We supply photo booths to event hire firms and wedding photographers from a catalogue. They now ask for one that goes to the guests: a roaming photo booth robot, a friendly figure with a camera head, two arms holding a shelf, and a lit tablet at its chest.

1. An operator drives it by radio. We expect to sell 150 a year.
2. Works cost: 3,500 dollars at most without camera, tablet, computer, printer and power station. Tooling must pay back within the first year.
3. At most 650 mm wide, 600 deep and 1,800 high, and 60 kg with all equipment aboard.
4. Indoor floors: at least 0.7 m/s, ramps of 1:12, and edges of 5 mm.
5. The stop button halts it within 0.3 m on the level. It holds on the ramp with the power gone, yet staff can then release it and wheel it away.
6. The shelf carries 3 kg and a guest leaning on its front edge with 200 N. The print outlet takes 100 N. A shove of 100 N at 1.2 m height should not tip it.
7. Camera: mirrorless, 116 x 38 x 64 mm, 61 mm lens, 1/4-20 thread, up to 0.7 kg. Lens between 1.25 and 1.55 m above the floor, aiming 50 degrees to either side and 12 up and down.
8. Tablets of 10.9 to 13 inch, centred between 1.0 and 1.25 m, with light for the guests' faces.
9. Printer: 203 x 196 x 197 mm, 5.9 kg, prints 102 x 152. It runs from our power station, 245 x 215 x 142 mm, 3.5 kg, 256 Wh. Operators reach both without tools.
10. Computer: 88 x 88 x 38 mm.
11. Six hours without mains. Everything but the printer runs on 24 V and averages 90 W.

# The design

**What guests and floors ask**

1. **Load cases.** I size at the 60 kg limit, 590 N. A 1:12 ramp pulls with 590 / 12 = 49 N. The lean acts 255 mm ahead of the axle, at the shelf's corner in the worst case. I add 50 N for a firm press on a corner of the tablet.

**Standing firm while the wheels keep their grip**

2. **Three unsprung swivel casters, two sprung drive wheels.** Two fixed wheels with one caster behind would tip forward under the lean. Fixed wheels between casters would hang free over a dip. So one caster stands 202 mm ahead of the axle and two 186 behind, and each wheel trails on a swing arm with 10 mm of travel up and down. The spring gives 205 N x 71/126 = 116 N at the wheel; the wheel unit's own weight makes it about 147 N. At full droop some 74 N remain. A steel strip ties both arms, so they resist a sideways push together.

3. **Geared hub motors with built-in brakes.** A motor beside the wheel, with a belt, would need the room that arm, clamp and brake fill. On the ramp, starting at 0.5 m/s2, the wheels need 49 + 30 = 79 N, or 3.0 N m each on a 75 mm radius; the motors are rated at 4, which leaves 28 N for rolling resistance. At 600 degrees/s the robot does 0.79 m/s. The spring-applied brakes give 3.6 N m each, 96 N together, which stop 60 kg in 0.19 m once closed. Holding on the ramp takes 1.8 N m a wheel. A pull knob at the back releases both through Bowden cables, without power.

**Steel carries, the skin covers**

4. **A frame of four leaning tubes.** A load-bearing plastic cone would save the frame, but its back must come off for service. Four 20 x 20 x 1.5 steel tubes therefore run from a 3 mm chassis plate to the waist and carry two decks. A 40 x 40 x 2 mast continues upward. The corner lean puts 51 N m fore and aft and 39 sideways into it, 36 MPa across its cable hole and up to 108 at the hole's edge, against a yield of 235.

5. **A steel bearer under the shelf.** Acrylic 5 mm thick, spanning hand to hand, would see 31 MPa under 200 N, too much for lasting service round its holes. A 5 mm steel plate, welded to the screen post and bolted through both hands, takes the load instead. With the hands ignored, the corner lean bends it beside the post with 34 N m over 117 mm of width, 70 MPa against the same yield. The arms have no joints, which saves cost and weight.

**A head that looks round**

6. **Pan through a hollow spindle.** A servo directly under the neck would block the cables. It stands beside the neck and drives it through a 1:1 gear pair, so the leads pass an 18 mm bore and no slip ring is needed. A head of about 1.8 kg at a 0.12 m radius needs 0.14 N m to reach 60 degrees/s in 0.2 s; the servo gives 0.9 continuously through the gears. A 100 N push at the head's top loads the upper 6805 bearing with about 790 N, against a static rating above 2 kN.

7. **Tilt with a balance spring.** With a 0.7 kg camera and its centre up to 50 mm ahead of the axis, the head asks 20 N x 0.05 m = 1.0 N m, all that the servo holds continuously. A spring pushing with 18 N, 26 mm ahead of the axis, takes 0.47 N m of that at level. The neck ends in a bowl round the tilt axis, so its gap to the head stays nearly constant.

**Skins for 150 a year**

8. **Vacuum-formed ABS.** Injection tools of this size would not pay back in a year, and hand-laid glass fibre costs too much labour. Forming over male tools asks for draft and no undercuts. Cone and torso are split into front and back halves with 3 degrees of draft. The skirt's curled foot is a separate pan, bonded in a lap. The head widens from back to face and draws off in one piece. The hollow arms are rotationally moulded. Cone and torso end 6 mm apart at the waist, over a ring that laps both; that absorbs their tolerances.

**Prints, light and power**

9. **Rear door and chute.** The 208 x 306 opening bares the printer's front and the power station's panel. Magnets hold the door shut. Its 2 mm aluminium chute sees 100 N x 84 mm = 8.4 N m at the lower fold, 105 MPa against a yield near 190.

10. **Screen.** Eight light boards ring the tablet. Two rows of nuts for the clamping bars suit large and small tablets.

11. **One 24 V pack.** 25 Ah gives 600 Wh, enough for 90 W over 6.7 hours. The stop button cuts the drive relay, brakes and servo converter. One control board with labelled, unlike sockets replaces loose converters. Leads climb in front of the printer into the mast; motor leads leave through the hollow axles.

**Making**

- Laser-cut, and bent where needed: chassis plate, swing arms (4 mm S355), decks, door, chute, brackets.
- Sawn and welded: frame, mast, screen post.
- Turned or milled: pivots, clamps, neck spindle and housing.
- Printed: collar, neck sleeve, cradle, face rim, eye cups, ears and crown, which are too few for moulds.
- Bought: hub motors, casters, servos, bearings, battery, motor driver, relay, radio receiver, hinges, ultrasonic sensors, LED strips.

**Assembly and service**

1. Clamp motors to arms; fit drives, casters and springs to the chassis.
2. Add battery tray and driver, then the frame with its decks; plug in the board while it lies open.
3. Lower skirt and cone front over the frame; bolt on mast, arms, pan unit and torso.
4. Fit screen post, shelf, computer box and screen.
5. Build up the head; slide in the camera and close the magnetic visor.
6. Load battery, power station and printer from behind, hook up the brake cables and screw on the cone back. Service reverses this step.

**Check**

- Size: met, 584 x 540 x 1,600 mm.
- Mass: met by calculation, 51 kg.
- Cost: not costed. Formed skins, fixed arms, laser-cut parts and motors with built-in brakes serve it. Before release a priced parts list must show the 3,500 dollars, and tool quotes the payback over the first 150.
- Speed, ramp and holding: met by calculation. Radio: range to be tested. Stopping: to be tested; the 0.11 m left allows the brakes 0.14 s to close, and the tyres need a friction of 0.37. The brakes' release by cable is to be tested.
- 5 mm edge: to be tested. A 25 mm caster radius asks 0.75 of the front caster's load, about 120 N at 60 kg; the motors give 107 N rated and 187 at peak.
- Shelf: to be tested. The corner lean doesn't tip it: 200 N x 0.18 m = 36 N m against the weight's 68. Bearer and mast tube hold by calculation, also with the 3 kg, which add 15% at most; the screen post's joint to the mast's thin wall and the moulded hands are unproven under the corner lean.
- Print outlet: to be tested. The chute's stress is safe; door, hinges and cone back, with an estimated 3 mm of give, are unproven.
- 100 N shove: missed. Toward a front corner, with the front caster trailing, the weight acts 135 mm inside the tipping line: 500 N x 0.135 m / 1.2 m = 56 N at best, since the sprung wheel gives first. Ballast alone would take the robot past 90 kg, and the largest base allowed adds only a tenth. Operators must stay beside it. Before release it needs a squarer base of the full size allowed, an omni wheel in each corner instead of the casters, which swing inward, and low ballast up to 60 kg. With 60 mm of the half depth left for wheel and skirt, they stand 240 mm out: 590 N x 0.24 m / 1.2 m = 118 N, less what the lean on the sprung wheels takes, so a shove test must confirm the 100 N, and the sprung wheels' travel on ramps and slanting runs over the 5 mm edge must be checked anew.
- Lens at 1,400 mm, aim 60 and 15 degrees, screen centre at 1,137 mm: met.
- Camera, computer, printer and power station fits: met, with 64 mm for the lens, 44 for the computer's height, 219 for the printer's width and 161 for the station's height. Tablet: met only near 246 and 281 mm of width; sizes between need longer slots in the clamping bars.
- Tool-free access: met.
- Six hours: met on a new pack, at 6.7 hours. Losing a tenth of its capacity uses up that margin, so a larger pack or an exchange date must be settled. The power station allows the printer 43 W on average; to be tested.
- Other trade-offs: prints come out at the back, away from the tablet, so guests stand there too. With a sensor ahead alone the robot could back into them, so a second one, 180 mm above the floor in the cone back, looks behind. When it backs, the control board must stop it, by software still to be written, once a guest is within 0.9 m: from 0.79 m/s, at 0.5 m/s2, it needs 0.62 m. One sensor in the middle may miss a guest close behind a rear corner: its field is to be tested over the robot's full width, and the operator must look behind before backing. The model doesn't yet have the squarer base, omni wheels and ballast named under the shove; it still has the three casters.

design.py (build123d, millimetres) builds the pieces and their assembly, and ends with product, the parts list, where each made piece names the folder of its shop programs. Part 1 of 5:

FILE: design.py
"""Roaming photo booth robot: differential drive under a cone, fixed arms with a shelf, lit tablet frame, pan and tilt camera head.

The robot looks toward -y; its left is +x. Shells that stand on the middle axis keep their heights above the floor.
"""
import math
from bisect import bisect
from functools import cache
from itertools import accumulate

from build123d import *


BOND = 0.1  # glue line
DRAFT, RUN_ON = 3, 20  # of formed shells; their tools run on past the trimmed edge
SEAM = 0.4  # between front and back halves
CLEAR = {3: 3.4, 4: 4.5, 5: 5.5, 6: 6.6, 8: 9}  # clearance holes
PITCH = {3: 0.5, 4: 0.7, 5: 0.8, 6: 1, 8: 1.25, 10: 1.5}
CLINCH = {3: (4.2, 6.3, 1.5), 4: (5.4, 7.9, 2), 5: (6.4, 8.7, 2), 6: (8.7, 11, 4)}  # hole, body, height
PILOT = 2.3  # for 2.9 tapping screws
MAGNET_D, MAGNET_H = 6, 3
SHAFT_PRESS, SEAT_PLAY, PIN_PRESS, NYLON_PRESS = 0.008, 0.02, 0.02, 0.1  # inner rings tight on k5, outer rings slide in H7; pins in aluminium, seats in nylon
GROMMET_LIP, GROMMET_RIM = 1.5, 2

# Shell rows: height, half width, front, back, fullness (2 is an ellipse).
# The skirt is as deep in front as behind, less the scoop under the light band, which runs out behind the front corners.
SKIRT = ((40, 292, -270, 270, 3.35), (60, 291, -269, 269, 3.35), (75, 289.5, -267, 267, 3.35), (83, 288.5, -262, 266, 3.35), (88, 287.5, -252, 265, 3.35),
         (93, 287, -239, 264, 3.35), (101, 285, -230, 262, 3.35), (116, 281.5, -227, 258, 3.35), (138, 276, -225, 252, 3.35))
SKIRT_TOP, SKIRT_WALL, SKIRT_EDGE, SCOOP_RUNOUT = SKIRT[-1][0], 3, 7, (16, 40)  # degrees ahead of the sides
# Its foot curls under, which no male tool releases: it is formed by itself, bonded in a half lap at the widest line, filled and painted over
SKIRT_FOOT = ((20, 291, -269, 269, 3.35), SKIRT[0])
SKIRT_SEAM, CURL_R, FOOT_INSET, LAP = SKIRT[0][0], 17, 18.5, 4
BASE_OPENING = (252, -196, 208, 3.2)  # through skirt and cone ring
BAND_Z, BAND_T, BAND_HALF, BAND_TAPER, BAND_LEAD_Z, BAND_LEAD_D = (117, 137), 6, 250, 62, 125, 6
RING_T = 8
CONE = ((138, 274, -250, 250, 3.4), (880, 103, -88, 88, 2.8))
CONE_WALL = 3.5
CONE_LEAN = math.degrees(math.atan2(CONE[0][3] - CONE[1][3], CONE[1][0] - CONE[0][0]))
CLIP_Z, CLIP_SCREW_Y, CLIP_W, CLIP_LEG, SINK_D = (240, 440, 640), 11, 40, 18, 9  # the back half is screwed to clips on the front half
SENSOR_Z, REAR_SENSOR_Z, PROBE_D, PROBE_PITCH, SENSOR_SCREW_PITCH = 237, 180, 20, 34, 72  # the rear one looks out under the door's flat
SENSOR_CASE, SENSOR_SAG = (86, 30, 16), 0.1
TORSO = ((880, 103, -88, 88, 2.8), (895, 107.5, -92, 92, 2.8), (912, 110, -94, 94, 2.8), (930, 108, -92, 92, 2.8), (947, 105, -90, 90, 2.8),
         (975, 110, -93, 93, 2.8), (1030, 123, -97, 97, 2.8), (1110, 131, -97, 97, 2.8), (1190, 132, -97, 97, 2.8), (1217, 129, -95, 95, 2.8),
         (1240, 120, -89, 89, 2.8), (1260, 102, -78, 78, 2.8), (1275, 80, -66, 66, 2.8))  # above the waist
WAIST_RING, WAIST_RING_T, WAIST_SCREW_X = (98, -83.5, 83.5, 2.6), 20, 72
WAIST_GAP, COLLAR_GAP = 6, 1.5  # lapped from inside by the waist ring and the collar's lip, they take up the shells' tolerances and growth
TORSO_WALL, CHEST_Y, TORSO_TOP = 3, TORSO[7][3], TORSO[-1][0]
COLLAR = ((1277, 80, -66, 66, 2.6), (1282, 70, -60, 60, 2.5), (1287, 57, -52, 52, 2.3), (1291, 44, -44, 44, 2))  # on an upright land
COLLAR_SCREW_X, COLLAR_SEAT, COLLAR_LIP, COLLAR_LIP_T = 52, 1281, (71, 59), 4
NECK_D, NECK_FOOT, NECK_PLAY = 80, 1283, 1

# Rear door and switch panel, on a flat of the cone; u across, v up the slope
DOOR_Z, FLAT_DEPTH, FLAT_FROM, FLAT_TO, FLAT_RUNOUT, FLAT_EDGE = 480, 22, -220, 215, 60, 12
DOOR_W, DOOR_H, DOOR_R, DOOR_T, DOOR_SWING = 224, 332, 12, 3, 110
DOOR_PULL, PULL_R = (90, 26, 50), 8  # the lip at its foot: width, length, degrees off the door
OPENING_W, OPENING_H, OPENING_R, OPENING_V = 208, 306, 8, -46  # bares the printer's whole front and the power station's panel
HINGE_U, HINGE_V, HINGE_RISE, HINGE_W, HINGE_LEAF, HINGE_HOLE = 60, 122, 8, 36, 28, (11, 21)
HINGE_BACKING = (180, 40)
DOOR_MAGNETS = [(u, OPENING_V - (OPENING_H + DOOR_H) / 4) for u in (-70, 70)]
SLOT_W, SLOT_H, SLOT_V = 120, 64, -48  # for 102 x 152 prints
CHUTE_V, CHUTE_BACK, CHUTE_LIP, CHEEK_H, CHEEK_L = -77, 40, 26, 20, 52
CHUTE_GUIDE, CHUTE_TRAY = (64, 36), (80, 53)  # length, degrees off the door
CHUTE_SCREWS = [(u, CHUTE_V - drop) for u in (-45, 45) for drop in (12, 30)]
PANEL_V, STOP_U, SWITCH_U, SOCKET_U, RELEASE_U, BIG_PANEL_D, SMALL_PANEL_D, PANEL_PLAY = 182, -72, -24, 24, 72, 22, 12, 0.3
SOCKET_FLANGE, SOCKET_D, SOCKET_DEPTH, SOCKET_PITCH = (26, 31, 2), 23.7, 24, (19, 24)  # XLR, D size: a 24 hole and two M3
RELEASE_DEPTH, RELEASE_STEM_D, RELEASE_WIRES, RELEASE_TRAVEL = 46, 8, (-3, 3), 10
RELEASE_SLIDER = (14, -38, 8)  # it pulls both brakes' wires: diameter, place, length
SHEATH_BEND = 60  # the radius of the Bowden sheaths' bends

# Chassis and drive
PLATE_T, CHASSIS_Z, CHASSIS_W, CHASSIS_D, CHASSIS_R = 3, 35, 540, 490, 170
TRACK, WHEEL_D, WHEEL_W, RIM_D = 456, 150, 40, 124  # 6 inch hub motors
AXLE_Z, AXLE_D, AXLE_FLATS, AXLE_BORE, AXLE_PLAY, END_FLOAT = WHEEL_D / 2, 20, 17, 8, 0.2, 0.5
FLANGE_X, AXLE_START, CLAMP_X, BRAKE_X, LEVER_X, DISC_X, AXLE_END = 108, 135, 157, 180, 192, 200, 246  # stations along the axle
CLAMP, CLAMP_GAP = (36, 56, 28), 2  # each half bears on one of the axle's flats, and the gap between them stays open
CLAMP_SCREWS, CLAMP_DOWELS = [(x, y) for x in (-11, 11) for y in (-19, 19)], [(0, y) for y in (-19, 19)]
DOWEL_D, DOWEL_L, DOWEL_DEPTH, DOWEL_HOLE = 4, 12, 12, 4.1
POST_THREAD_L, SEAT_THREAD_L = 11, 15
BRAKE_D, BRAKE_L, STATOR_D, STATOR_W = 72, 25, 100, 24
STATOR_X, LEAD_X = (TRACK - STATOR_W) / 2, FLANGE_X - 26  # the motor's lead runs straight between them
DISC_D, DISC_T, BRAKE_GAP, BRAKE_HUB_D, BRAKE_HUB_FLATS = 62, 4, 0.2, 36, 30  # the brake's disc, on a hexagon of the wheel's hub; the air gap when released
BRAKE_LEAD = (-6, 32)  # where the lead of coil and switch leaves the brake's back: y, and above the axle
LEVER_L, LEVER_T, LEVER_PIN_D, LEVER_SWING = 57, 4, 3, 10  # the brake's hand release
ADJUSTER_OUT, ADJUSTER_IN, ADJUSTER_HEAD, THIN_NUT_H = 10, 12, 10, 3  # its thread on both sides of the swing arm's flange
# Each hub motor trails on a swing arm, whose spring presses the wheel down with about 150 N; it rises and drops 10 mm.
# The pivots lie low, so that reverse thrust takes little off the wheels. A twist beam ties the arms, so that the wide drive wheels resist a sideways push.
PIVOT_Y, PIVOT_Z, SWING, SWING_T = -126, 46, 4.6, 4
SWING_Z, SWING_FRONT, SWING_BACK, SWING_BROW, LUG_R, LUG_END = AXLE_Z - CLAMP_GAP / 2 - CLAMP[2] - SWING_T, -90, 42, 72, 9, -39
HORN_W = 24  # the inner flange rises to the release cable's adjuster
PIVOT_D, PIVOT_PLAY, PIVOT_FLOAT, PIVOT_L = 12, 0.06, 0.6, 72
PIVOT_X = FLANGE_X + SWING_T + PIVOT_L / 2
BUSH_D, BUSH_PRESS, BUSH_L, BUSH_FLANGE_D, BUSH_FLANGE_T = 16, 0.05, 16, 20, 3
PIVOT_BLOCK, PIVOT_BLOCK_Y, PIVOT_SCREWS = (PIVOT_L - PIVOT_FLOAT - 2 * BUSH_FLANGE_T, 40, 25), 8, [(x, 17) for x in (-24, 24)]  # y from the bore
BEAM_Y, BEAM_W, BEAM_SCREWS = -77, 50, [(y, 62) for y in (-14, 14)]  # 10 N for each mm that one wheel stands above the other
GUIDE_Y, GUIDE_D, GUIDE_H, GUIDE_SLOT = -55, 12, 63, (17, 13)
SPRING_D, SPRING_WIRE, SPRING_COILS, SPRING_FREE, SEAT_D, SEAT_T = 30, 4, 6.5, 61, 32, 3  # 22.8 N/mm, 205 N as fitted
SPRING_FITTED = CHASSIS_Z + GUIDE_H - SWING_Z - SWING_T
WHEEL_WELL, DRIVE_WELL = (205, 252, 146), (102, 46)  # from x, to x, length; from x, to y
FRONT_CASTER, REAR_CASTER = (0, -202), (156, 186)
CASTER_H, CASTER_D, CASTER_TRAIL, CASTER_PLATE, CASTER_PLATE_T, CASTER_HOLES, CASTER_WELL_D = 70, 50, 18, 56, 2.5, 42, 96
BRIDGE = ((30, -30), (132, -14), (152, 50), (128, 50), (30, 30))  # it takes the front caster's load out to the frame's feet; its left half, from the caster
BRIDGE_BOLTS = [(side * x, y) for side in (1, -1) for x, y in ((123, 0), (139, 38))]
CARRIER_T, CARRIER_REACH, CARRIER_LEG, CARRIER_TURN = 8, 58, 22, 22.5
BATTERY, BATTERY_Y, TRAY_T, BATTERY_TRAY_L, BATTERY_TRAY_H = (180, 124, 140), 118, 1.5, 214, 30
BATTERY_WINDOW = (150, 110, 20)  # lightens the plate under the tray
BATTERY_TRAY_SCREWS = [(x, y) for x in (-99, 99) for y in (-12, 12)]
STRAP_W, STRAP_T, STRAP_Y = 25, 1.2, 40
DRIVER, DRIVER_AT = (130, 80, 32), (0, 0)
DRIVER_SCREWS = [(x, y) for x in (-59, 59) for y in (-28, 28)]
RELAY, RELAY_AT, RELAY_TAB = (28, 28, 25), (-66, -136), -22
DIODE, DIODE_AT, DIODE_SCREWS = (24, 52, 14), (-135, 86), [(0, y) for y in (-20, 20)]
SKIRT_POSTS = [(side * x, y) for x, y in ((180, -184), (259, -30), (55, 222)) for side in (1, -1)]

# Frame and decks
TUBE, TUBE_WALL, TUBE_R, THICK_PLATE = 20, 1.5, 1.5, 5
POST_FOOT, POST_HEAD, WAIST_Z = (222, 110), (68, 40), 870
POST_RISE = WAIST_Z - CHASSIS_Z - 2 * THICK_PLATE
POST_LEAN = math.degrees(math.atan2(math.dist(POST_FOOT, POST_HEAD), POST_RISE))
FOOT_L, FOOT_W, FOOT_HOLE = 66, 28, 23
TAB_L, TAB_W, TAB_HOLE = 42, 18, 31
WAIST_PLATE, WAIST_HOLES, WAIST_BORE = (170, 116), 80, 32
WELD_NUT, WELD_COLLAR, WELD_NUT_HOLE = (8, 14, 6.5), (10.4, 0.9), 10.5  # DIN 929 M8
SHEET_T, DECK_LIP = 2, 16
LOWER_DECK_Z, LOWER_DECK = 195, (348, -180, 178)  # width, front, back
HATCH_W, HATCH_Y, FUSES = 192, 50, [(-148, y) for y in (122, 146)]  # the battery lifts out through the hatch; its fuses sit beside its poles
PRINTER_DECK_Z, PRINTER_DECK = 372, (280, -104, 136)
STATION, STATION_Y, PRINTER, PRINTER_Y = (245, 215, 142), 50, (203, 196, 197), 16
STRAPPED = {"Battery": (BATTERY[0], BATTERY[2] + TRAY_T, PLATE_T), "Power station": (STATION[0], STATION[2], SHEET_T),
            "Printer": (PRINTER[0], PRINTER[2], SHEET_T)}  # width, height, the plate beneath
DECK_WAY, DECK_WAY_D = (-122, -88), 28
BOARD_W, BOARD_D, BOARD_R, BOARD_T, BOARD_Y, BOARD_LIFT = 200, 96, 3, 1.6, -118, 10
BOARD_HOLES = [(x, y) for x in (-95, 0, 95) for y in (-43, 43)]
PLUG_Y = 39
PLUGS = {**{plug: (x, PLUG_Y) for plug, x in (("supply", -72), ("relay", -54), ("brakes", -38), ("fill lights", -12), ("pan", 14), ("tilt", 50), ("stop", 82))},
         **{plug: (x, -PLUG_Y) for plug, x in (("booth", -80), ("driver", -57), ("charger", -38), ("computer", -26), ("sensor", -13), ("band", 13), ("head lights", 28), ("rear sensor", 45), ("receiver", 61), ("camera", 73))}}
RECEIVER, RECEIVER_AT = (26, 46, 14), (125, -130)
MAST, MAST_WALL, MAST_R, MAST_TOP, MAST_FLANGE = 40, 2, 2, 1220, 104
MAST_Z = WAIST_Z + THICK_PLATE
BAR_D, BAR_SPIGOT_D, BAR_THREAD_L, BAR_Z, CABLE_Z, CABLE_HOLE_D = 16, 10, 14, (1045, 1170), 1137, 22
SPACER_SPIGOT_D, CHEST_HOLES = 12, {-1: 12.5, 1: CLEAR[6]}

# Arms and shelf
ARM_X, ELBOW_Z, ELBOW_R, ELBOW_BEND, ARM_WALL, SHOULDER_Z = 183, 876, 36, 40, 3.5, 1188
UPPER_ARM = ((ELBOW_BEND, ELBOW_R), (100, 35.5), (185, 33), (250, 30), (SHOULDER_Z - ELBOW_Z, 27))  # distance from the elbow, radius
FOREARM = ((ELBOW_BEND, ELBOW_R), (75, 32), (120, 25.5), (215, 21))
SHOULDER, BOSS_D, BOSS_X, BOSS_EDGE, BOSS_PLAY = (52, 44, {1: 30, -1: 46}), 78, 116, 6, 1  # radii up, forward, out and in
ARM_SCREWS, ARM_PLATE_D, RIVET_NUT = [(y, z) for y in (-23.5, 23.5) for z in (-12, 12)], 70, (9, 13, 0.8, 14)  # M6: hole, flange, its thickness, length
HAND_Y, HAND, HAND_FLAT, HAND_BOLT_X, HAND_SLEEVE_D, HAND_HOLE_D = -228, (38, 42, 30), 26, 12.5, 10, 9.8
SHELF_WASHER = (12, 6.4, 1.6)  # ISO 7089 M6, on the dome nut: it is wider than the sleeve, and the hand rests on it
HANDS = [(side * (ARM_X + HAND_BOLT_X), HAND_Y) for side in (1, -1)]
BEARER_Z, BEARER = ELBOW_Z + HAND_FLAT, ((40, -143), (152, -188), (204, -214), (204, -242), (152, -260))  # the post's foot bears the shelf; its left half
SHELF_Z, SHELF_T, SHELF_W, SHELF_FRONT, SHELF_BACK, SHELF_HOLE_D, SHELF_NOTCH, WELD_ROOM = BEARER_Z + THICK_PLATE, 5, 410, -270, -118, 5.5, 14, 4
BOX_W, BOX_D, BOX_H, BOX_T, BOX_Y, BOX_EAR = 270, 140, 47, 2.5, -196, 15.5
BOX_SCREWS = [(x, y) for x in (-142.5, 142.5) for y in (-52, 0)]
COMPUTER, COMPUTER_X, USB_HUB = (88, 88, 38), 78, (90, 40, 16)

# Screen housing: x across, y up, z out of its face
SCREEN_Y, SCREEN_Z, SCREEN_W, SCREEN_H, SCREEN_DEPTH, SCREEN_R, SCREEN_WALL, SCREEN_EDGE = -215, 1137, 404, 342, 36, 30, 3, 6
WINDOW_W, WINDOW_H, NOTCH_W, NOTCH_H, ROUTED_R = 270, 202, 6, 45, 1.5
LIGHT_W, LIGHT_GAP = 27, 28
LONG_LIGHT, SHORT_LIGHT = (139, 156), (129, 182)  # length of the outer edge, its distance from the middle
EDGE_SCREW_X, EDGE_SCREW_Z = (-112, 0, 112), -26
TABLET, DISPLAY = (280.6, 214.9, 6.4), (262.4, 196.6)  # 12.9 inch
HOLDER_Z, HOLDER_W, HOLDER_H, HOLDER_TAB_W, BACK_Z, BACK_T = -17, 386, 320, 24, -31, 3
TABLET_Z = -SCREEN_WALL - TRAY_T - 0.2
BUTTON_AT, BUTTON_HOLE_D = (-88, -8), 3  # a pin reaches the tablet's power button from the side
BAR_L, BAR_FOOT, BAR_HOOK, BAR_HOOK_X, BAR_SCREW, BAR_SLOT = 104, (5, 15.5), 4.5, (12, 38), (45, 10), 3
BAR_STEP = 17.5  # a second row of nuts takes the bars in for 10.9 and 11 inch tablets
HOLDER_WAY, HOLDER_WAY_D = (-168, 0), 18  # for the tablet's lead
PAD, PAD_R, PAD_X = (36, 70, 8), 5, 55
LAMP_L, LAMP_W, LAMP_R, LAMP_HOLE, LAMP_MIDDLE = 138, 24, 2, 36, 83  # as long as its pane
LED_COUNT, LED_PITCH, LED_ROWS = 12, 12, 14  # in each of two rows, as far apart as they lie behind the pane
LAMP_PLUG, LAMP_WINDOW = 10, (56, 12, 3)  # two sockets under each board's middle reach through the holder
VESA, VESA_PLATE, VESA_T, ACCESS_D = 100, 124, 5, 13  # VESA 100
STAND_W, STAND_D, STAND_TOP, STAND_HOLE_D = 50, 25, 1200, 18
STAND_Y = SCREEN_Y - BACK_Z + BACK_T + VESA_T + STAND_D / 2
STAND_Z = SHELF_Z

# Pan unit
CAP_Z, CAP_W, CAP_FRONT, CAP_BACK = MAST_TOP + THICK_PLATE, 122, -30, 64
SERVO, SERVO_AXIS, SERVO_HOLES, SERVO_TAB_T, SERVO_TOP, HORN_TOP, HORN_D, HORN_CIRCLE = (40, 20, 27.5), 10, (48, 10), 2.5, 12.5, 18.5, 20, 14  # standard servo, 25T disc
MODULE, TEETH, GEAR_W, BACKLASH, GEAR_HUB_D, GEAR_HUB_L, SERVO_GEAR_BORE = 1, 45, 8, 0.1, 36, 10, 6
MESH_PLAY = 0.2  # between the pitch circles, since only screws place servo and housing
GEAR_Z, PAN_CENTRES = CAP_Z + HORN_TOP, MODULE * TEETH + MESH_PLAY
SET_SCREW_Z = GEAR_Z - GEAR_HUB_L / 2
PAN_BEARING = (25, 37, 7)  # 6805-2RS
HOUSING_Z, HOUSING_L, HOUSING_D, HOUSING_BORE, HOUSING_FLANGE_D, HOUSING_FLANGE_T = 1258, 50, 62, 33, 88, 8
HOUSING_SCREWS = [(x, y) for x in (-32, 32) for y in (-20, 20)]
STOP_R, STOP_PIN_D, STOP_PIN_L, STOP_SLOT_W, STOP_SLOT_DEPTH, STOP_ARC = 25, 6, 16, 7, 6, 64
SPINDLE_Z, SPINDLE_TOP, SPINDLE_BORE, SPINDLE_SHOULDER_D, SPINDLE_FLANGE_D, SPINDLE_FLANGE_T = 1231, 1319, 18, 28, 74, 6
SPINDLE_FIT, SPINDLE_FLAT, SPINDLE_FLAT_W, SPINDLE_WAIST_D = 0.04, 11.7, 6, 24.6
SPINDLE_WAIST = (HOUSING_Z + PAN_BEARING[2] + 1 - SPINDLE_Z, HOUSING_Z + HOUSING_L - PAN_BEARING[2] - 1 - SPINDLE_Z)  # relieved between the bearings' seats
CLIP_GROOVE_D, CLIP_GROOVE_W, CLIP_T = 23.9, 1.3, 1.2  # DIN 471, 25 mm

# Head: sizes from the tilt axis
TILT_Z, PAN_RANGE, TILT_RANGE = 1350, 60, 15
YOKE_INSIDE, YOKE_W, YOKE_SCREW_X = 60, 28, 21
TILT_BEARING, TILT_FLANGE, TILT_PIN_L, TILT_SHOULDER = (8, 16, 5), (18, 1), 8, (10, 2)  # F688-2RS
CRADLE_W, CRADLE_FRONT, CRADLE_BACK, CRADLE_TOP, CRADLE_DECK, CRADLE_WALL, CRADLE_CHEEK, CRADLE_H = 54, -52, 42, 14, 3.5, 4, 6, 60
CRADLE_STEP, CRADLE_WINDOW = 6, (22, 26, 5)  # behind the camera
CRADLE_SCREWS = [(x, z) for x in (-18, 18) for z in (28, 52)]
TILT_STOP, HEEL_Y, HEEL_H = 18, 10, 3  # at either stop a heel of the cradle lies on the yoke's floor; heels and pads are sized as they lie there
BUMPER_Y, BUMPER_H, BUMPER_SEAT, BUMPER_SQUEEZE, FELT = 20, 3, 7, 0.6, (27, 19, 4)
BUMPER_Z = SPINDLE_TOP - TILT_Z + BUMPER_H - BUMPER_SQUEEZE  # the pad meets the spindle's flange before the heel lands
BALANCE_AT, BALANCE_D, BALANCE_WIRE, BALANCE_COILS, BALANCE_FREE = (-13.5, -26), 13, 1.2, 7, 51.5  # 18 N and 1.8 N/mm carry the head's weight
BALANCE_FITTED = TILT_Z + CRADLE_TOP - CRADLE_DECK - SPINDLE_TOP
SERVO_CHEEK_X = YOKE_INSIDE / 2 - HORN_TOP
PLATE_BACK, PLATE_LIP, PLATE_SCREWS, TRIPOD_Y, TRIPOD_D, TRIPOD_TRAVEL = -10, -4, [(-18, 2), (18, 2)], -30, 6.35, 20  # 1/4-20
# Head rows: forward, half width, chin, crown (both from the widest line), fullness below and above
FACE_Z, FACE_N = 86, (3.1, 2.3)
HEAD = ((-112, 40, -41, 44, (2.2, 2.1)), (-105, 56, -58, 65, (2.2, 2.1)), (-91, 74, -76, 86, (2.3, 2.1)), (-70, 91, -92, 106, (2.4, 2.2)),
        (-40, 105, -105, 122, (2.5, 2.3)), (0, 111, -110, 129, (2.7, 2.3)), (33, 113, -112, 131, (2.9, 2.3)), (66, 115, -114, 133, FACE_N))
RIM = (HEAD[-1], (72, 113.5, -113, 130, FACE_N), (78, 111, -110, 125, FACE_N))  # the lit rim round the face
HEAD_WALL, LEDGE, LEDGE_T, LEDGE_W, FRAME_T = 2.5, 72, 10, 14, 3
RIM_FROM, RIM_WALL, RIM_PILOT, RIM_PLAY = RIM[0][0], 2, 1, 0.5
BRACKET_H, BRACKET_LIP, BRACKET_FOOT, BRACKET_WINDOW = 36, 22, (60, 21), (70, 44, 8)  # the foot's width and height
LEDGE_SCREW, LEDGE_LUG = (81, 9), (74, 36)  # from the middle, from the ears' height; the lugs' reach and height
STRIP_INSET, STRIP_W, STRIP_T, STRIP_GAP, STRIP_WAY_D = 3, 4, 1.5, 3, 5  # the LED strip behind it
CROWN_R, CROWN_L, CROWN_Y, CROWN_Z, CROWN_WALL, CROWN_EDGE = 64, 58, 2, 186, 2, 0.5
CROWN_PEGS, PEG_D, PEG_L = [(x, CROWN_Y) for x in (-14, 14)], 6, 5
NECK_OPENING, NECK_OPENING_Y = (90, 113, 6), -4.5
# The neck's bowl is round about the tilt axis, so the gap to the head stays under 7 and never closes on a finger
BOWL_W, BOWL_R, BOWL_FLOOR, BOWL_WALL, BOWL_EDGE = 84, {-1: 60, 1: 50}, -45, 2, ((-60, -7), (-20, -12), (15, -12), (50, 4))
NECK_SCREWS, NECK_TAB = [(22, y) for y in (-23, 23)], (10, 3)
FACE = (107.5, -106, 121)
VISOR = tuple((forward, *(size * share for size in FACE), FACE_N) for forward, share in
              ((75, 1), (88, 0.975), (100, 0.92), (109, 0.83), (115, 0.7), (119, 0.52), (121, 0.32), (122, 0.08)))
VISOR_WALL, VISOR_MAGNETS = 2, (40, 140, 225, 315)
LENS_Z, LENS_D, LENS_HOLE_D, LENS_FRONT = 50, 61, 64, -117
EYE_X, EYE_Z, EYE_D, EYE_W, EYE_BRIDGE, EYE_SEAT = 55, 122, 34, 4, 3, 102
EAR_Y, EAR_Z, EAR_D, EAR_SEAT, EAR_TIP, EAR_WALL, EAR_SCREW = -5, 106, 84, 95, 137, 2.5, 30
EAR_PLAY, EAR_WAY_D, EYE_SPIGOT_D = 0.3, 13, 30
LED_RING = (32, 18, 3.2)
FAN, FAN_T, FAN_BORE, FAN_HOLES = 50, 10, 48, 40  # on the head's flat back; it draws air in at the neck and past the camera
GRILLE_W, GRILLE_PITCH, GRILLE_SLOTS = 4, 7, (20, 34, 43, 46, 43, 34, 20)
CAMERA, CAMERA_X, CAMERA_FRONT = (116, 38, 64), -6, -55

UP, DOWN, LEFT, RIGHT, AHEAD, BEHIND = (0, 0, 1), (0, 0, -1), (1, 0, 0), (-1, 0, 0), (0, -1, 0), (0, 1, 0)
STANDING, HANGING = (Align.CENTER, Align.CENTER, Align.MIN), (Align.CENTER, Align.CENTER, Align.MAX)
CORNERS = [(x, y) for x in (1, -1) for y in (1, -1)]


# Tools of the drawing office

def square(pitch, other=None):
    return [(x * pitch / 2, y * (other or pitch) / 2) for x, y in CORNERS]


def circle(diameter, count, start=0):
    return [(diameter / 2 * math.cos(math.radians(start + 360 * k / count)), diameter / 2 * math.sin(math.radians(start + 360 * k / count))) for k in range(count)]


def pose(at, along=UP):
    return Plane(origin=at, z_dir=along).location


def holes(plane, points, d, depth):
    """Holes in the piece in hand, from a plane against its normal."""
    with Locations(*[plane.location * Pos(*p) for p in points]):
        Cylinder(d / 2, depth, align=HANGING, mode=Mode.SUBTRACT)


def tapped(plane, points, d, depth):
    """Blind threads; the tap drill goes three pitches deeper."""
    holes(plane, points, d, depth)
    holes(plane, points, d - PITCH[d], depth + 3 * PITCH[d])


def sketch_holes(points, d):
    with Locations(*points):
        Circle(d / 2, mode=Mode.SUBTRACT)


def turned(points):
    """A solid of revolution about z, from its half section (radius, z)."""
    with BuildPart() as body:
        with BuildSketch(Plane.XZ):
            with BuildLine():
                Polyline(*points, close=True)
            make_face()
        revolve(axis=Axis.Z)
    return body.part


def folded(plane, points, t, width):
    """A bent strip along its middle line, inner radius t, as wide to both sides of the plane."""
    with BuildPart() as strip:
        with BuildSketch(plane):
            with BuildLine():
                FilletPolyline(*points, radius=1.5 * t)
            trace(line_width=t)
        extrude(amount=width / 2, both=True, dir=plane.z_dir)
    return strip.part


def rim_point(angle, half, low, high, n, shift=0, lean=0):
    """A point of a superellipse; lean draws its sides in from the widest line, for draft."""
    c, s = math.cos(math.radians(angle)), math.sin(math.radians(angle))
    n = n[s > 0] if isinstance(n, tuple) else n
    r = (abs(c) ** n + abs(s) ** n) ** (-1 / n)
    y = (high if s > 0 else -low) * r * s
    return shift + (half - lean * abs(y)) * r * c, y


def closed_curve(points):
    way = (points[1] - points[-1]) / 2
    return Wire([Edge.make_spline([*points, points[0]], [way, way], parameters=list(range(len(points) + 1)), scale=False)])


def outline(*sizes):
    return Face(closed_curve([Vector(*rim_point(k * 11.25, *sizes)) for k in range(32)]))


def face_outline(inset):
    return outline(FACE[0] - inset, FACE[1] + inset, FACE[2] - inset, FACE_N)


def even(rows, past):
    """Rows at even steps on curves that never overshoot the given ones, running on straight past the ends."""
    flat = [(*r[:4], *(r[4] if isinstance(r[4], tuple) else (r[4], r[4])), r[5] if len(r) > 5 else 0) for r in rows]
    steps = [math.hypot(b[0] - a[0], max(abs(v - u) for u, v in zip(a[1:4], b[1:4]))) for a, b in zip(flat, flat[1:])]
    rates = [[(v - u) / h for u, v in zip(a, b)] for a, b, h in zip(flat, flat[1:], steps)]
    slopes = [rates[0], *([2 * p * q / (p + q) if p * q > 0 else 0 for p, q in zip(a, b)] for a, b in zip(rates, rates[1:])), rates[-1]]
    run, count, out = [0, *accumulate(steps)], 4 * len(rows) - 6, []
    for i in range(count):
        s = -past[0] + i * (run[-1] + sum(past)) / (count - 1)
        k = min(max(bisect(run, s) - 1, 0), len(steps) - 1)
        h, t = steps[k], min(max((s - run[k]) / steps[k], 0), 1)
        beyond = s - run[k] - t * h
        r = [(1 + 2 * t) * (1 - t) ** 2 * a + t * (1 - t) ** 2 * h * p + t * t * (3 - 2 * t) * b + t * t * (t - 1) * h * q + beyond * (q if t else p)
             for a, b, p, q in zip(flat[k], flat[k + 1], slopes[k], slopes[k + 1])]
        out.append((*r[:4], (r[4], r[5]), r[6]))
    return out


def lofted(grid, wall=0, side=0, reach=0):
    """A smooth body through rings of points, one above the other; with wall, the room inside it."""
    lean, count, wires = math.tan(math.radians(DRAFT)), len(grid[0]), []
    for i, ring in enumerate(grid):
        below, above, points = grid[max(i - 1, 0)], grid[min(i + 1, len(grid) - 1)], []
        for k, p in enumerate(ring):
            before, after = (max(k - 1, 0), min(k + 1, count - 1)) if side else (k - 1, (k + 1) % count)
            points.append(p - (ring[after] - ring[before]).cross(above[k] - below[k]).normalized() * wall * (side or 1))
        if i in (0, len(grid) - 1):
            level = sum(p.Z for p in points) / count
            points = [Vector(p.X, p.Y, level) for p in points]
        if not side:
            wires.append(closed_curve(points))
            continue
        ways = Vector(-lean, side, 0), Vector(-lean, -side, 0)
        feet = [points[-1], points[-1] + ways[1] * (reach + 1), points[0] - ways[0] * (reach + 1), points[0]]
        wires.append(Wire([Edge.make_spline(points, ways, parameters=list(range(count))), *(Edge.make_line(a, b) for a, b in zip(feet, feet[1:]))]))
    return Solid.make_loft(wires, ruled=len(wires) == 2)


@cache
def skin(rows, wall=0, past=(0, 0), side=0, reach=0):
    """A smooth body along z through rows. wall: the room inside it. past: how far it runs on at its two ends.
    side: only the front (-1) or back (1) half, with draft, running on by reach beyond the parting."""
    lean = math.tan(math.radians(DRAFT)) * abs(side)
    angles = [side * k * 11.25 for k in range(17)] if side else [k * 11.25 for k in range(32)]
    return lofted([[Vector(*rim_point(a, *row[1:], lean), row[0]) for a in angles] for row in even(rows, past)], wall, side, reach)


def skirt_ring(row, inset=0):
    """Points round a row of the skirt, moved in by inset and, in front, by the scoop; the first lies at the back."""
    (z, half, front, back, n, *_), (start, full) = row, SCOOP_RUNOUT
    angles = [90 + k * 7.5 for k in range(48)]
    plain, points = [Vector(*rim_point(a, half, -back, back, n), z) for a in angles], []
    for k, (a, p) in enumerate(zip(angles, plain)):
        share = min(max((90 - abs(a - 270) - start) / (full - start), 0), 1)
        inward = Vector(UP).cross(plain[(k + 1) % len(plain)] - plain[k - 1]).normalized()
        points.append(p + inward * (inset + (back + front) * share * share * (3 - 2 * share)))
    return points


@cache
def skirt_skin(rows, wall=0, past=(0, 0)):
    return lofted([skirt_ring(row) for row in even(rows, past)], wall)


def seam_outline(inset):
    """The skirt's widest line, moved in."""
    return Face(closed_curve(skirt_ring(SKIRT[0], inset)))


def slope_plane(side, z, sunk=0):
    """The plane that touches the cone's front (-1) or back (1) at a height, moved in by sunk; its y runs up the slope."""
    lean = math.radians(CONE_LEAN)
    origin = (0, side * (CONE[0][3] - (z - CONE[0][0]) * math.tan(lean) - sunk / math.cos(lean)), z)
    return Plane(origin, x_dir=(-side, 0, 0), z_dir=(0, side * math.cos(lean), math.sin(lean)))


def seam_plane(side, z):
    """The cone's outside at a screw just behind its left (1) or right (-1) seam; x points back."""
    slope, lean = (CONE[0][1] - CONE[1][1]) / (CONE[1][0] - CONE[0][0]), math.tan(math.radians(DRAFT))
    outward = Vector(side, lean, slope).normalized()
    origin = (side * (CONE[0][1] - (z - CONE[0][0]) * slope - CLIP_SCREW_Y * lean), CLIP_SCREW_Y, z)
    return Plane(origin, x_dir=Vector(BEHIND) - outward * outward.Y, z_dir=outward)


def post_place(corner, z):
    """The middle of a frame post at a height; x points outward, the way its foot stands."""
    share = (z - CHASSIS_Z - THICK_PLATE) / POST_RISE
    x, y = (way * (foot + (head - foot) * share) for way, foot, head in zip(corner, POST_FOOT, POST_HEAD))
    return Pos(x, y, z) * Rot(0, 0, math.degrees(math.atan2(corner[1] * (POST_FOOT[1] - POST_HEAD[1]), corner[0] * (POST_FOOT[0] - POST_HEAD[0]))))


def tab_place(corner, z):
    return post_place(corner, z) * Pos(-TUBE / 2 / math.cos(math.radians(POST_LEAN)), 0, 0)


def deck_holes(z):
    return [tuple((tab_place(corner, z) * Pos(-TAB_HOLE, 0, 0)).position)[:2] for corner in CORNERS]


def strap_slots(load, y):
    with BuildSketch() as slots:
        with Locations(*[(side * (STRAPPED[load][0] / 2 + 2), y + way * STRAP_Y) for side, way in CORNERS]):
            SlotOverall(STRAP_W + 6, 4, rotation=90)
    return slots.sketch


def swung(y, z, angle):
    """Where a level face of the swing arm, drawn at the height z, passes over y when the arm has swung."""
    return PIVOT_Z + (y - PIVOT_Y) * math.tan(math.radians(angle)) + (z - PIVOT_Z) / math.cos(math.radians(angle))


SENSOR_PLANE, DOOR_PLANE = slope_plane(-1, SENSOR_Z), slope_plane(1, DOOR_Z, FLAT_DEPTH)
REAR_SENSOR_PLANE = slope_plane(1, REAR_SENSOR_Z)
SEAM_PLANES = [seam_plane(side, z) for side in (1, -1) for z in CLIP_Z]
FACE_PLANE = Plane((0, 0, FACE_Z), x_dir=LEFT, z_dir=AHEAD)
FAN_PLANE = FACE_PLANE.offset(HEAD[0][0] + HEAD_WALL)
FOOT_HOLES = [tuple((post_place(corner, CHASSIS_Z + THICK_PLATE) * Pos(0, y, 0)).position)[:2] for corner in CORNERS for y in (-FOOT_HOLE, FOOT_HOLE)]
HINGE_HOLES = {leaf: [(u + side * HINGE_HOLE[0], HINGE_V + leaf * HINGE_HOLE[1]) for u in (-HINGE_U, HINGE_U) for side in (-1, 1)] for leaf in (1, -1)}
PANEL_HOLES = {BIG_PANEL_D: [(u, PANEL_V) for u in (STOP_U, SWITCH_U, RELEASE_U)], SOCKET_D: [(SOCKET_U, PANEL_V)]}
SOCKET_SCREWS = square(*SOCKET_PITCH)[1:3]
SOCKET_HOLES = [(SOCKET_U + u, PANEL_V + v) for u, v in SOCKET_SCREWS]
GUIDES = [(side * PIVOT_X, GUIDE_Y) for side in (1, -1)]
PIVOT_HOLES = [(side * PIVOT_X + x, PIVOT_Y + y) for side in (1, -1) for x, y in PIVOT_SCREWS]
BEAM_HOLES = [(BEAM_Y + y, z) for y, z in BEAM_SCREWS]
UNIT_HOLES = [(unit[0] + x, unit[1] + y) for unit, screws in ((DRIVER_AT, DRIVER_SCREWS), (RELAY_AT, [(RELAY_TAB, 0)]), (DIODE_AT, DIODE_SCREWS)) for x, y in screws]
DROOP_Y = PIVOT_Y + (swung(PIVOT_Y, SWING_Z, -SWING) - CHASSIS_Z) / math.tan(math.radians(SWING))  # the hanging arm rests on this edge of the chassis
CARRIER_BOLTS = circle(2 * CARRIER_REACH, 4, 180 - CARRIER_TURN)[:3]
CARRIERS = [Pos(side * REAR_CASTER[0], REAR_CASTER[1], CASTER_H + CARRIER_T / 2) * Rot(0, 90 - 90 * side, 0) * Pos(0, 0, -CARRIER_T / 2) for side in (1, -1)]  # the right one is turned over
CARRIER_HOLES = [(x, FRONT_CASTER[1] + y) for x, y in BRIDGE_BOLTS] + [tuple((carrier * Pos(*p)).position)[:2] for carrier in CARRIERS for p in CARRIER_BOLTS]
HORN_SCREWS, YOKE_SCREWS = circle(HORN_CIRCLE, 4, 45), [(x * YOKE_SCREW_X, 0) for x in (-1, 1)]
SERVO_SCREWS = [(SERVO_AXIS + x, y) for x, y in square(*SERVO_HOLES)]
MAGNET_INSET = (STRIP_INSET + LEDGE_W) / 2
MAGNET_POINTS = [rim_point(a, FACE[0] - MAGNET_INSET, FACE[1] + MAGNET_INSET, FACE[2] - MAGNET_INSET, FACE_N) for a in VISOR_MAGNETS]
STRIP_WAY = (0, FACE[2] + 2)
LEDGE_SCREWS = [(x * LEDGE_SCREW[0], EAR_Z - FACE_Z + y * LEDGE_SCREW[1]) for x, y in CORNERS]
EAR_SCREWS, EYES = [(x * EAR_SCREW, 0) for x in (-1, 1)], [(x * EYE_X, EYE_Z - FACE_Z) for x in (1, -1)]
LONG_LIGHTS = [Pos(x * LIGHT_GAP / 2, y * LONG_LIGHT[1]) * Rot(90 - 90 * y, 90 - 90 * x, 0) for x, y in CORNERS]
SHORT_LIGHTS = [Pos(x * SHORT_LIGHT[1], y * LIGHT_GAP / 2) * Rot(0, 0, 90) * Rot(90 + 90 * x, 90 - 90 * y, 0) for x, y in CORNERS]
LAMPS = [*(Pos(x * LAMP_MIDDLE, y * (LONG_LIGHT[1] - LIGHT_W / 2)) for x, y in CORNERS), *(Pos(x * (SHORT_LIGHT[1] - LIGHT_W / 2), y * LAMP_MIDDLE) * Rot(0, 0, 90) for x, y in CORNERS)]
LAMP_HOLES = [tuple((lamp * Pos(x, 0)).position)[:2] for lamp in LAMPS for x in (-LAMP_HOLE, LAMP_HOLE)]
BARS = [Rot(0, 0, 90 * k) * Pos(0, TABLET[1 - k % 2] / 2) for k in range(4)]
BAR_HOLES, INNER_BAR_HOLES = ([tuple((bar * Pos(x * BAR_SCREW[0], BAR_SCREW[1] - step)).position)[:2] for bar in BARS for x in (-1, 1)] for step in (0, BAR_STEP))


def screen_side(z, inset=0):
    """Half the height of the screen housing's drafted wall, at a depth."""
    return SCREEN_H / 2 - (z + SCREEN_DEPTH) * math.tan(math.radians(DRAFT)) - inset / math.cos(math.radians(DRAFT))


def edge_plane(way, inset=0):
    """The top (1) or bottom (-1) wall of the screen housing, at its row of screws."""
    outward = Vector(0, way * math.cos(math.radians(DRAFT)), math.sin(math.radians(DRAFT)))
    return Plane((0, way * screen_side(EDGE_SCREW_Z), EDGE_SCREW_Z), x_dir=LEFT, z_dir=outward).offset(-inset)


# Base shells

def skirt_body(wall=0, past=4):
    with BuildPart() as body:
        add(skirt_skin(SKIRT, wall, (past, 4)))
        split(bisect_by=Plane.XY.offset(SKIRT_TOP - wall), keep=Keep.BOTTOM)
        fillet(body.faces().sort_by(Axis.Z)[-1].edges(), SKIRT_EDGE - wall)
    return body.part


def band_lead_plane():
    return Plane.XZ.offset(BAND_T - SKIRT[-1][2])


def make_skirt():
    with BuildPart() as skirt:
        add(skirt_body())
        add(skirt_body(SKIRT_WALL, 8), mode=Mode.SUBTRACT)
        split(bisect_by=Plane.XY.offset(SKIRT_SEAM))
        extrude(seam_outline(SKIRT_WALL / 2), LAP + BOND, dir=UP, mode=Mode.SUBTRACT)
        extrude(Pos(0, 0, SKIRT_TOP) * outline(*BASE_OPENING), 2 * SKIRT_WALL, both=True, mode=Mode.SUBTRACT)
        holes(Plane.XY.offset(SKIRT_TOP), SKIRT_POSTS, CLEAR[5], SKIRT_WALL + 1)
        holes(band_lead_plane(), [(0, BAND_LEAD_Z)], BAND_LEAD_D, 2 * BAND_T)  # for the light band's lead
    return skirt.part


def skirt_foot_body(wall=0, past=2 * LAP):
    with BuildPart() as body:
        add(skirt_skin(SKIRT_FOOT, wall, (4, past)))
        split(bisect_by=Plane.XY.offset(SKIRT_FOOT[0][0] + wall))
        fillet(body.faces().sort_by(Axis.Z)[0].edges(), CURL_R - wall)
    return body.part


def make_skirt_foot():
    with BuildPart() as rebate:
        root = Pos(0, 0, -BOND - 2 * SEAM)
        extrude(root * seam_outline(-SKIRT_WALL), 3 * LAP, dir=UP)
        loft([root * seam_outline(-SEAM), Pos(0, 0, -BOND) * seam_outline(SEAM)], ruled=True, mode=Mode.SUBTRACT)  # the shoulder's edge is broken for the filler
        extrude(root * seam_outline(SKIRT_WALL / 2 + BOND), 3 * LAP, dir=UP, mode=Mode.SUBTRACT)
    with BuildPart() as foot:
        add(skirt_foot_body())
        add(skirt_foot_body(SKIRT_WALL, 3 * LAP), mode=Mode.SUBTRACT)
        split(bisect_by=Plane.XY.offset(SKIRT_SEAM + LAP), keep=Keep.BOTTOM)
        add(rebate.part, mode=Mode.SUBTRACT)
        extrude(seam_outline(FOOT_INSET), SKIRT_SEAM, dir=DOWN, mode=Mode.SUBTRACT)  # the chassis passes here
    return foot.part

def make_light_band():
    low, high = BAND_Z
    with BuildPart() as band:
        add(skirt_skin(SKIRT[-2:], -BAND_T, (3, 3)))
        add(skirt_skin(SKIRT, -BOND, (4, 6)), mode=Mode.SUBTRACT)
        with BuildSketch(Plane.XZ):
            Polygon((-BAND_HALF, high), (-BAND_HALF, high - 3), (BAND_TAPER - BAND_HALF, low), (BAND_HALF - BAND_TAPER, low), (BAND_HALF, high - 3), (BAND_HALF, high), align=None)
        extrude(amount=CHASSIS_D, mode=Mode.INTERSECT)
    return band.part


def make_cone_ring():  # bonded to the cone's front half; it centres the back half
    share, wall = RING_T / (CONE[1][0] - CONE[0][0]), (CONE_WALL + 2 * BOND) / math.cos(math.radians(CONE_LEAN))
    half, depth = (CONE[0][k] + (CONE[1][k] - CONE[0][k]) * share - wall for k in (1, 3))
    lean = math.tan(math.radians(DRAFT))
    with BuildPart() as ring:
        with BuildSketch():
            with BuildLine():
                for side in (1, -1):
                    Spline(*[rim_point(side * k * 11.25, half, -depth, depth, CONE[0][4], 0, lean) for k in range(17)], tangents=((-lean, side), (-lean, -side)))
            make_face()
            add(outline(*BASE_OPENING), mode=Mode.SUBTRACT)
            sketch_holes(SKIRT_POSTS, 6)  # for M5 heat-set inserts
        extrude(amount=RING_T, dir=UP)
    return ring.part


def half_shell(rows, wall, side, trim, outer=None, room=None):
    """A formed half shell, trimmed a little short of its parting; trim: how far short of its foot and of its top."""
    with BuildPart() as shell:
        add(outer or skin(rows, side=side))
        add(room or skin(rows, wall, (RUN_ON, RUN_ON), side, 2), mode=Mode.SUBTRACT)
        with Locations((0, side * (SEAM + CHASSIS_W) / 2, rows[0][0] + trim[0])):
            Box(2 * CHASSIS_W, CHASSIS_W, rows[-1][0] - rows[0][0] - sum(trim), align=STANDING, mode=Mode.INTERSECT)
    return shell.part


def make_cone_front():
    with BuildPart() as cone:
        add(half_shell(CONE, CONE_WALL, -1, (BOND, WAIST_GAP / 2)))
        holes(SENSOR_PLANE.offset(1), [(x * PROBE_PITCH / 2, 0) for x in (-1, 1)], PROBE_D, 8)
        holes(SENSOR_PLANE.offset(1), [(x * SENSOR_SCREW_PITCH / 2, 0) for x in (-1, 1)], CLEAR[3], 8)
    return cone.part


def cone_back_body(wall=0, past=0, reach=0):
    rise = FLAT_DEPTH + 8
    with BuildPart() as body:
        add(skin(CONE, wall, (past, past), 1, reach))
        with BuildSketch(Plane(DOOR_PLANE.origin, x_dir=DOOR_PLANE.y_dir, z_dir=DOOR_PLANE.x_dir)):
            Polygon((FLAT_FROM - FLAT_RUNOUT, rise), (FLAT_FROM, 0), (FLAT_TO, 0), (FLAT_TO + FLAT_RUNOUT, rise), align=None)
            if wall:
                offset(amount=wall)
        extrude(amount=CHASSIS_W / 2, both=True, mode=Mode.SUBTRACT)
        fillet(body.faces().filter_by(GeomType.BSPLINE).sort_by(SortBy.AREA)[-1].inner_wires().edges(), FLAT_EDGE - wall)
    return body.part


def make_cone_back():  # the service cover
    with BuildPart() as cone:
        add(half_shell(CONE, CONE_WALL, 1, (BOND, WAIST_GAP / 2), cone_back_body(), cone_back_body(CONE_WALL, RUN_ON, 2)))
        with BuildSketch(DOOR_PLANE):
            with Locations((0, OPENING_V)):
                RectangleRounded(OPENING_W, OPENING_H, OPENING_R)
        extrude(amount=-3 * CONE_WALL, mode=Mode.SUBTRACT)
        for d, points in ((CLEAR[4], HINGE_HOLES[1]), (CLEAR[3], SOCKET_HOLES), (MAGNET_D + BOND, DOOR_MAGNETS), *((d + PANEL_PLAY, p) for d, p in PANEL_HOLES.items())):
            holes(DOOR_PLANE, points, d, 2 * CONE_WALL)
        for d, pitch in ((PROBE_D, PROBE_PITCH), (CLEAR[3], SENSOR_SCREW_PITCH)):
            holes(REAR_SENSOR_PLANE.offset(1), [(x * pitch / 2, 0) for x in (-1, 1)], d, 8)
        bore, sink = CLEAR[4] / 2, SINK_D / 2
        with Locations(*[plane.location for plane in SEAM_PLANES]):
            add(turned([(0, -2 * CONE_WALL), (bore, -2 * CONE_WALL), (bore, bore - sink), (sink + 0.5, 0.5), (0, 0.5)]), rotation=(0, 0, 270), mode=Mode.SUBTRACT)
    return cone.part


def make_seam_clip():  # the origin lies on its screw, on the face against the cone
    t, fold = TRAY_T, math.radians(2 * DRAFT)
    ridge = Vector(-CLIP_SCREW_Y, -t / 2)
    with BuildPart() as clip:
        add(folded(Plane.XZ, [ridge - Vector(math.cos(fold), math.sin(fold)) * CLIP_LEG, ridge, ridge + (CLIP_LEG, 0)], t, CLIP_W))
        holes(Plane.XY, [(0, 0)], CLINCH[4][0], t)
    return clip.part


def door_slot():
    with BuildSketch() as slot:
        with Locations((0, SLOT_V)):
            RectangleRounded(SLOT_W + 10, SLOT_H, 5)
    return slot.sketch


def door_vents():
    """For the printer; upright, they leave the door its stiffness."""
    with BuildSketch() as vents:
        with Locations((0, 45)), GridLocations(18, 0, 10, 1):
            SlotOverall(56, 4, rotation=90)
    return vents.sketch


def make_door():
    t, (width, length, angle) = DOOR_T, DOOR_PULL
    fold = Vector(OPENING_V - DOOR_H / 2 - t, t / 2)
    with BuildPart() as door:
        with BuildSketch():
            with Locations((0, OPENING_V)):
                RectangleRounded(DOOR_W, DOOR_H, DOOR_R)
            add(door_slot(), mode=Mode.SUBTRACT)
            add(door_vents(), mode=Mode.SUBTRACT)
            sketch_holes(HINGE_HOLES[-1] + CHUTE_SCREWS, CLEAR[4])
            sketch_holes(DOOR_MAGNETS, MAGNET_D + BOND)
        extrude(amount=t)
        add(folded(Plane.YZ, [fold + (length, 0), fold, fold + Vector(-length, 0).rotate(Axis.Z, -angle)], t, width))
        fillet(door.edges().filter_by(lambda edge: abs(edge.length - t) < 0.01 and edge.center().Z > length / 2), PULL_R)
    return door.part


def make_hinge_backing():  # spreads the hinges' torque over the cone's wall
    with BuildPart() as strip:
        with BuildSketch():
            with Locations((0, HINGE_V + HINGE_HOLE[1])):
                RectangleRounded(*HINGE_BACKING, 6)
            sketch_holes(HINGE_HOLES[1], CLEAR[4])
        extrude(amount=SHEET_T)
    return strip.part


def make_print_chute():  # a print drops on to the guide and slides to the lip, 170 from the guide's top
    t, (guide, rise), (tray, fall) = SHEET_T, CHUTE_GUIDE, CHUTE_TRAY
    crest, foot = Vector(CHUTE_V, t / 2), Vector(CHUTE_V - CHUTE_BACK, t / 2)
    inward, outward, upward = (Vector(1, 0).rotate(Axis.Z, angle) for angle in (-rise, 180 - fall, 90 - fall))
    tip, wall = foot + outward * tray, SLOT_W / 2 + 1.5 * t
    middle = tip - outward * (CHEEK_L / 2 + 3 * t)
    with BuildPart() as cheeks:
        add(folded(Plane((0, middle.X, middle.Y), x_dir=LEFT, z_dir=(0, outward.X, outward.Y)), [(0, 0), (wall, 0), (wall, CHEEK_H)], t, CHEEK_L))
        split(bisect_by=Plane.YZ.offset(SLOT_W / 2))
        mirror(about=Plane.YZ)
    with BuildPart() as chute:
        add(folded(Plane.YZ, [crest + inward * guide, crest, foot, tip, tip + upward * CHUTE_LIP], t, SLOT_W))
        add(cheeks.part)
        ends = chute.faces().filter_by(lambda face: min(abs(face.area - t * length) for length in (SLOT_W, CHEEK_L)) < 0.01)
        fillet(ends.edges().filter_by(lambda edge: edge.length < 2 * t), 6)
        holes(Plane.XY.offset(t), CHUTE_SCREWS, CLEAR[4], t)
    return chute.part


# Waist, torso and neck

def make_waist_ring():  # laps the gap at the waist, and centres the cone's top and the torso's foot
    with BuildPart() as ring:
        with BuildSketch():
            add(outline(*WAIST_RING))
            RectangleRounded(MAST_FLANGE + 4, MAST_FLANGE + 4, 14, mode=Mode.SUBTRACT)
            sketch_holes([(x * WAIST_SCREW_X, 0) for x in (-1, 1)], CLEAR[5])
        extrude(amount=WAIST_RING_T)
    return ring.part


def torso_half(side):
    chest = Plane((0, side * (CHEST_Y + 1), 0), x_dir=(-side, 0, 0), z_dir=(0, side, 0))
    with BuildPart() as torso:
        add(half_shell(TORSO, TORSO_WALL, side, (WAIST_GAP / 2, COLLAR_GAP)))
        with BuildSketch(Plane.YZ):
            with Locations((0, SHOULDER_Z)):
                Circle(BOSS_D / 2 + BOSS_PLAY)  # for the arms
        extrude(amount=ARM_X, both=True, mode=Mode.SUBTRACT)
        holes(chest, [(0, z) for z in BAR_Z], CHEST_HOLES[side], 8)
        if side < 0:
            holes(chest, [(0, CABLE_Z)], CABLE_HOLE_D, 8)
    return torso.part


def make_torso_front():
    return torso_half(-1)


def make_torso_back():
    return torso_half(1)


def make_collar():
    screws = [(x * COLLAR_SCREW_X, 0) for x in (-1, 1)]
    with BuildPart() as collar:
        add(skin(COLLAR, past=(8, 0)))
        extrude(Pos(0, 0, TORSO_TOP) * outline(*COLLAR[0][1:]), SPINDLE_TOP - TORSO_TOP, dir=UP, mode=Mode.INTERSECT)
        with BuildSketch(Plane.XY.offset(TORSO_TOP)):
            for inset, mode in ((0, Mode.ADD), (COLLAR_LIP_T, Mode.SUBTRACT)):
                add(outline(COLLAR_LIP[0] - inset, inset - COLLAR_LIP[1], COLLAR_LIP[1] - inset, COLLAR[0][4]), mode=mode)
        extrude(amount=-COLLAR_LIP_T)
        holes(Plane.XY.offset(SPINDLE_TOP), [(0, 0)], NECK_D + 2 * NECK_PLAY, SPINDLE_TOP - COLLAR_SEAT)
        holes(Plane.XY.offset(SPINDLE_TOP), [(0, 0)], SPINDLE_FLANGE_D + 2 * NECK_PLAY, SPINDLE_TOP - TORSO_TOP)
        holes(Plane.XY.offset(SPINDLE_TOP), screws, 9, SPINDLE_TOP - COLLAR_SEAT)
        holes(Plane.XY.offset(SPINDLE_TOP), screws, CLEAR[4], SPINDLE_TOP - TORSO_TOP)
    return collar.part


def bowl_shape(wall=0):
    with BuildSketch() as bowl:
        for way, r in BOWL_R.items():
            with BuildSketch(mode=Mode.PRIVATE) as half:
                Circle(r - wall)
                with Locations((way * r / 2, BOWL_FLOOR + wall)):
                    Rectangle(r, 2 * r, align=(Align.CENTER, Align.MIN), mode=Mode.INTERSECT)
            add(half.sketch)
    return Plane.YZ * bowl.sketch


def make_neck_sleeve():
    """The origin lies on the tilt axis. It turns with the spindle: a tube that runs in the collar, and a bowl that fills the head's opening."""
    foot, flange, (tab_w, tab_t), bore = NECK_FOOT - TILT_Z, SPINDLE_TOP - TILT_Z, NECK_TAB, SPINDLE_FLANGE_D + 0.6
    with BuildPart() as neck:
        extrude(bowl_shape(), BOWL_W / 2, both=True)
        extrude(bowl_shape(BOWL_WALL), BOWL_W / 2 - BOWL_WALL - 0.5, both=True, mode=Mode.SUBTRACT)
        with BuildSketch(Plane.YZ):
            Polygon(*BOWL_EDGE, (BOWL_EDGE[-1][0], BOWL_W), (BOWL_EDGE[0][0], BOWL_W), align=None)
        extrude(amount=BOWL_W, both=True, mode=Mode.SUBTRACT)
        with BuildSketch(Plane.XY.offset(foot)):
            Circle(NECK_D / 2)
        extrude(amount=flange + tab_t - foot)
        holes(Plane.XY, [(0, 0)], bore, -foot)
        with BuildSketch(Plane.XY.offset(flange)):
            for x, y in NECK_SCREWS:
                SlotCenterPoint((1.5 * x, y), (x, y), tab_w)
            Circle(bore / 2 + 1, mode=Mode.INTERSECT)
            sketch_holes(NECK_SCREWS, CLEAR[4])
        extrude(amount=tab_t)
    return neck.part


# Arms: the origin is the middle of the elbow

def egg(sizes, latitude=-90):
    return Solid.make_sphere(1, angle1=latitude).transform_geometry(Matrix([[sizes[0], 0, 0, 0], [0, sizes[1], 0, 0], [0, 0, sizes[2], 0]]))


def limb(rows, wall):
    """A tapering round limb along z."""
    points = [(radius - wall, z) for z, radius in rows]
    with BuildPart() as body:
        with BuildSketch(Plane.XZ):
            with BuildLine():
                Spline(*points, tangents=((0, 1), (points[-1][0] - points[-2][0], points[-1][1] - points[-2][1])))
                Polyline(points[-1], (0, points[-1][1]), (0, points[0][1]), points[0])
            make_face()
        revolve(axis=Axis.Z)
    return body.part


def arm_body(wall=0):
    """The left arm from its boss to its ball; with wall, the room inside it."""
    rise = SHOULDER_Z - ELBOW_Z
    with BuildPart() as hand:
        add(Rot(90, 0, 0) * egg((HAND[0] - wall, HAND[2] - wall, HAND[1] - wall)))
        Box(100, 100, 2 * (HAND_FLAT - wall), mode=Mode.INTERSECT)
    with BuildPart() as boss:
        with BuildSketch(Plane.YZ.offset(BOSS_X - ARM_X + wall)):
            with Locations((0, rise)):
                Circle(BOSS_D / 2 - wall)
        extrude(amount=ARM_X - BOSS_X - wall)
        fillet(boss.faces().sort_by(Axis.X)[0].edges(), BOSS_EDGE - wall)
    with BuildPart() as arm:
        with BuildSketch(Plane.XY.offset(ELBOW_BEND)):
            Circle(ELBOW_R - wall)
        revolve(axis=Axis((0, -ELBOW_BEND, ELBOW_BEND), RIGHT), revolution_arc=90)
        add(limb(UPPER_ARM, wall))
        add(Rot(90, 0, 0) * limb(FOREARM, wall))
        add(Pos(0, HAND_Y, 0) * hand.part)
        for side, bulge in SHOULDER[2].items():
            add(Plane((0, 0, rise), x_dir=UP, z_dir=(side, 0, 0)).location * egg((SHOULDER[0] - wall, SHOULDER[1] - wall, bulge - wall), 0))
        add(boss.part)
    return arm.part


def boss_plane(side):
    return Plane((side * (BOSS_X - ARM_X), 0, SHOULDER_Z - ELBOW_Z), x_dir=BEHIND, z_dir=(-side, 0, 0))


def make_left_arm():
    with BuildPart() as arm:
        add(arm_body())
        add(arm_body(ARM_WALL), mode=Mode.SUBTRACT)
        holes(boss_plane(1), ARM_SCREWS, RIVET_NUT[0], 2 * ARM_WALL)
        holes(Plane.XY.offset(HAND_FLAT), [(HAND_BOLT_X, HAND_Y)], HAND_HOLE_D, 2 * HAND_FLAT)
    return arm.part


def make_right_arm():
    with BuildPart() as arm:
        add(mirror(make_left_arm(), Plane.YZ, mode=Mode.PRIVATE))
    return arm.part


def make_shelf():
    """It lies on the post's foot; its notches keep it clear of the post's weld and of the hands' bolts."""
    with BuildPart() as shelf:
        with BuildSketch():
            with Locations((0, (SHELF_FRONT + SHELF_BACK) / 2)):
                RectangleRounded(SHELF_W, SHELF_BACK - SHELF_FRONT, 15)
            for x, y in HANDS:
                SlotCenterPoint((1.1 * x, y), (x, y), SHELF_NOTCH, mode=Mode.SUBTRACT)
            with Locations((0, SHELF_BACK)):
                RectangleRounded(STAND_W + 2 * WELD_ROOM, 2 * (SHELF_BACK - STAND_Y + WELD_ROOM) + STAND_D, WELD_ROOM, mode=Mode.SUBTRACT)
            sketch_holes([(x, BOX_Y + y) for x, y in BOX_SCREWS], SHELF_HOLE_D)
        extrude(amount=SHELF_T)
    return shelf.part


def make_computer_box():
    t, top = BOX_T, BOX_H - BOX_T / 2
    side, end = BOX_W / 2 - t / 2, BOX_D / 2 - t / 2
    with BuildPart() as box:
        add(folded(Plane.XZ, [(-side - BOX_EAR, top), (-side, top), (-side, t / 2), (side, t / 2), (side, top), (side + BOX_EAR, top)], t, BOX_D - 4 * t - 1))
        add(folded(Plane.YZ, [(-end, BOX_H - 0.5), (-end, t / 2), (end, t / 2), (end, BOX_H - 0.5)], t, BOX_W - 4 * t - 1))
        holes(Plane.XY.offset(BOX_H), BOX_SCREWS, CLINCH[4][0], t)
        with BuildSketch():
            with GridLocations(9, 0, 7, 1):
                SlotOverall(70, 4, rotation=90)  # vents
        extrude(amount=t, mode=Mode.SUBTRACT)
        with BuildSketch(Plane.XZ.offset(-BOX_D / 2)):
            with Locations((COMPUTER_X, BOX_H / 2 + 2)), GridLocations(9, 0, 9, 1):
                SlotOverall(24, 4, rotation=90)  # the computer's warm air leaves here
        extrude(amount=t, mode=Mode.SUBTRACT)
    return box.part
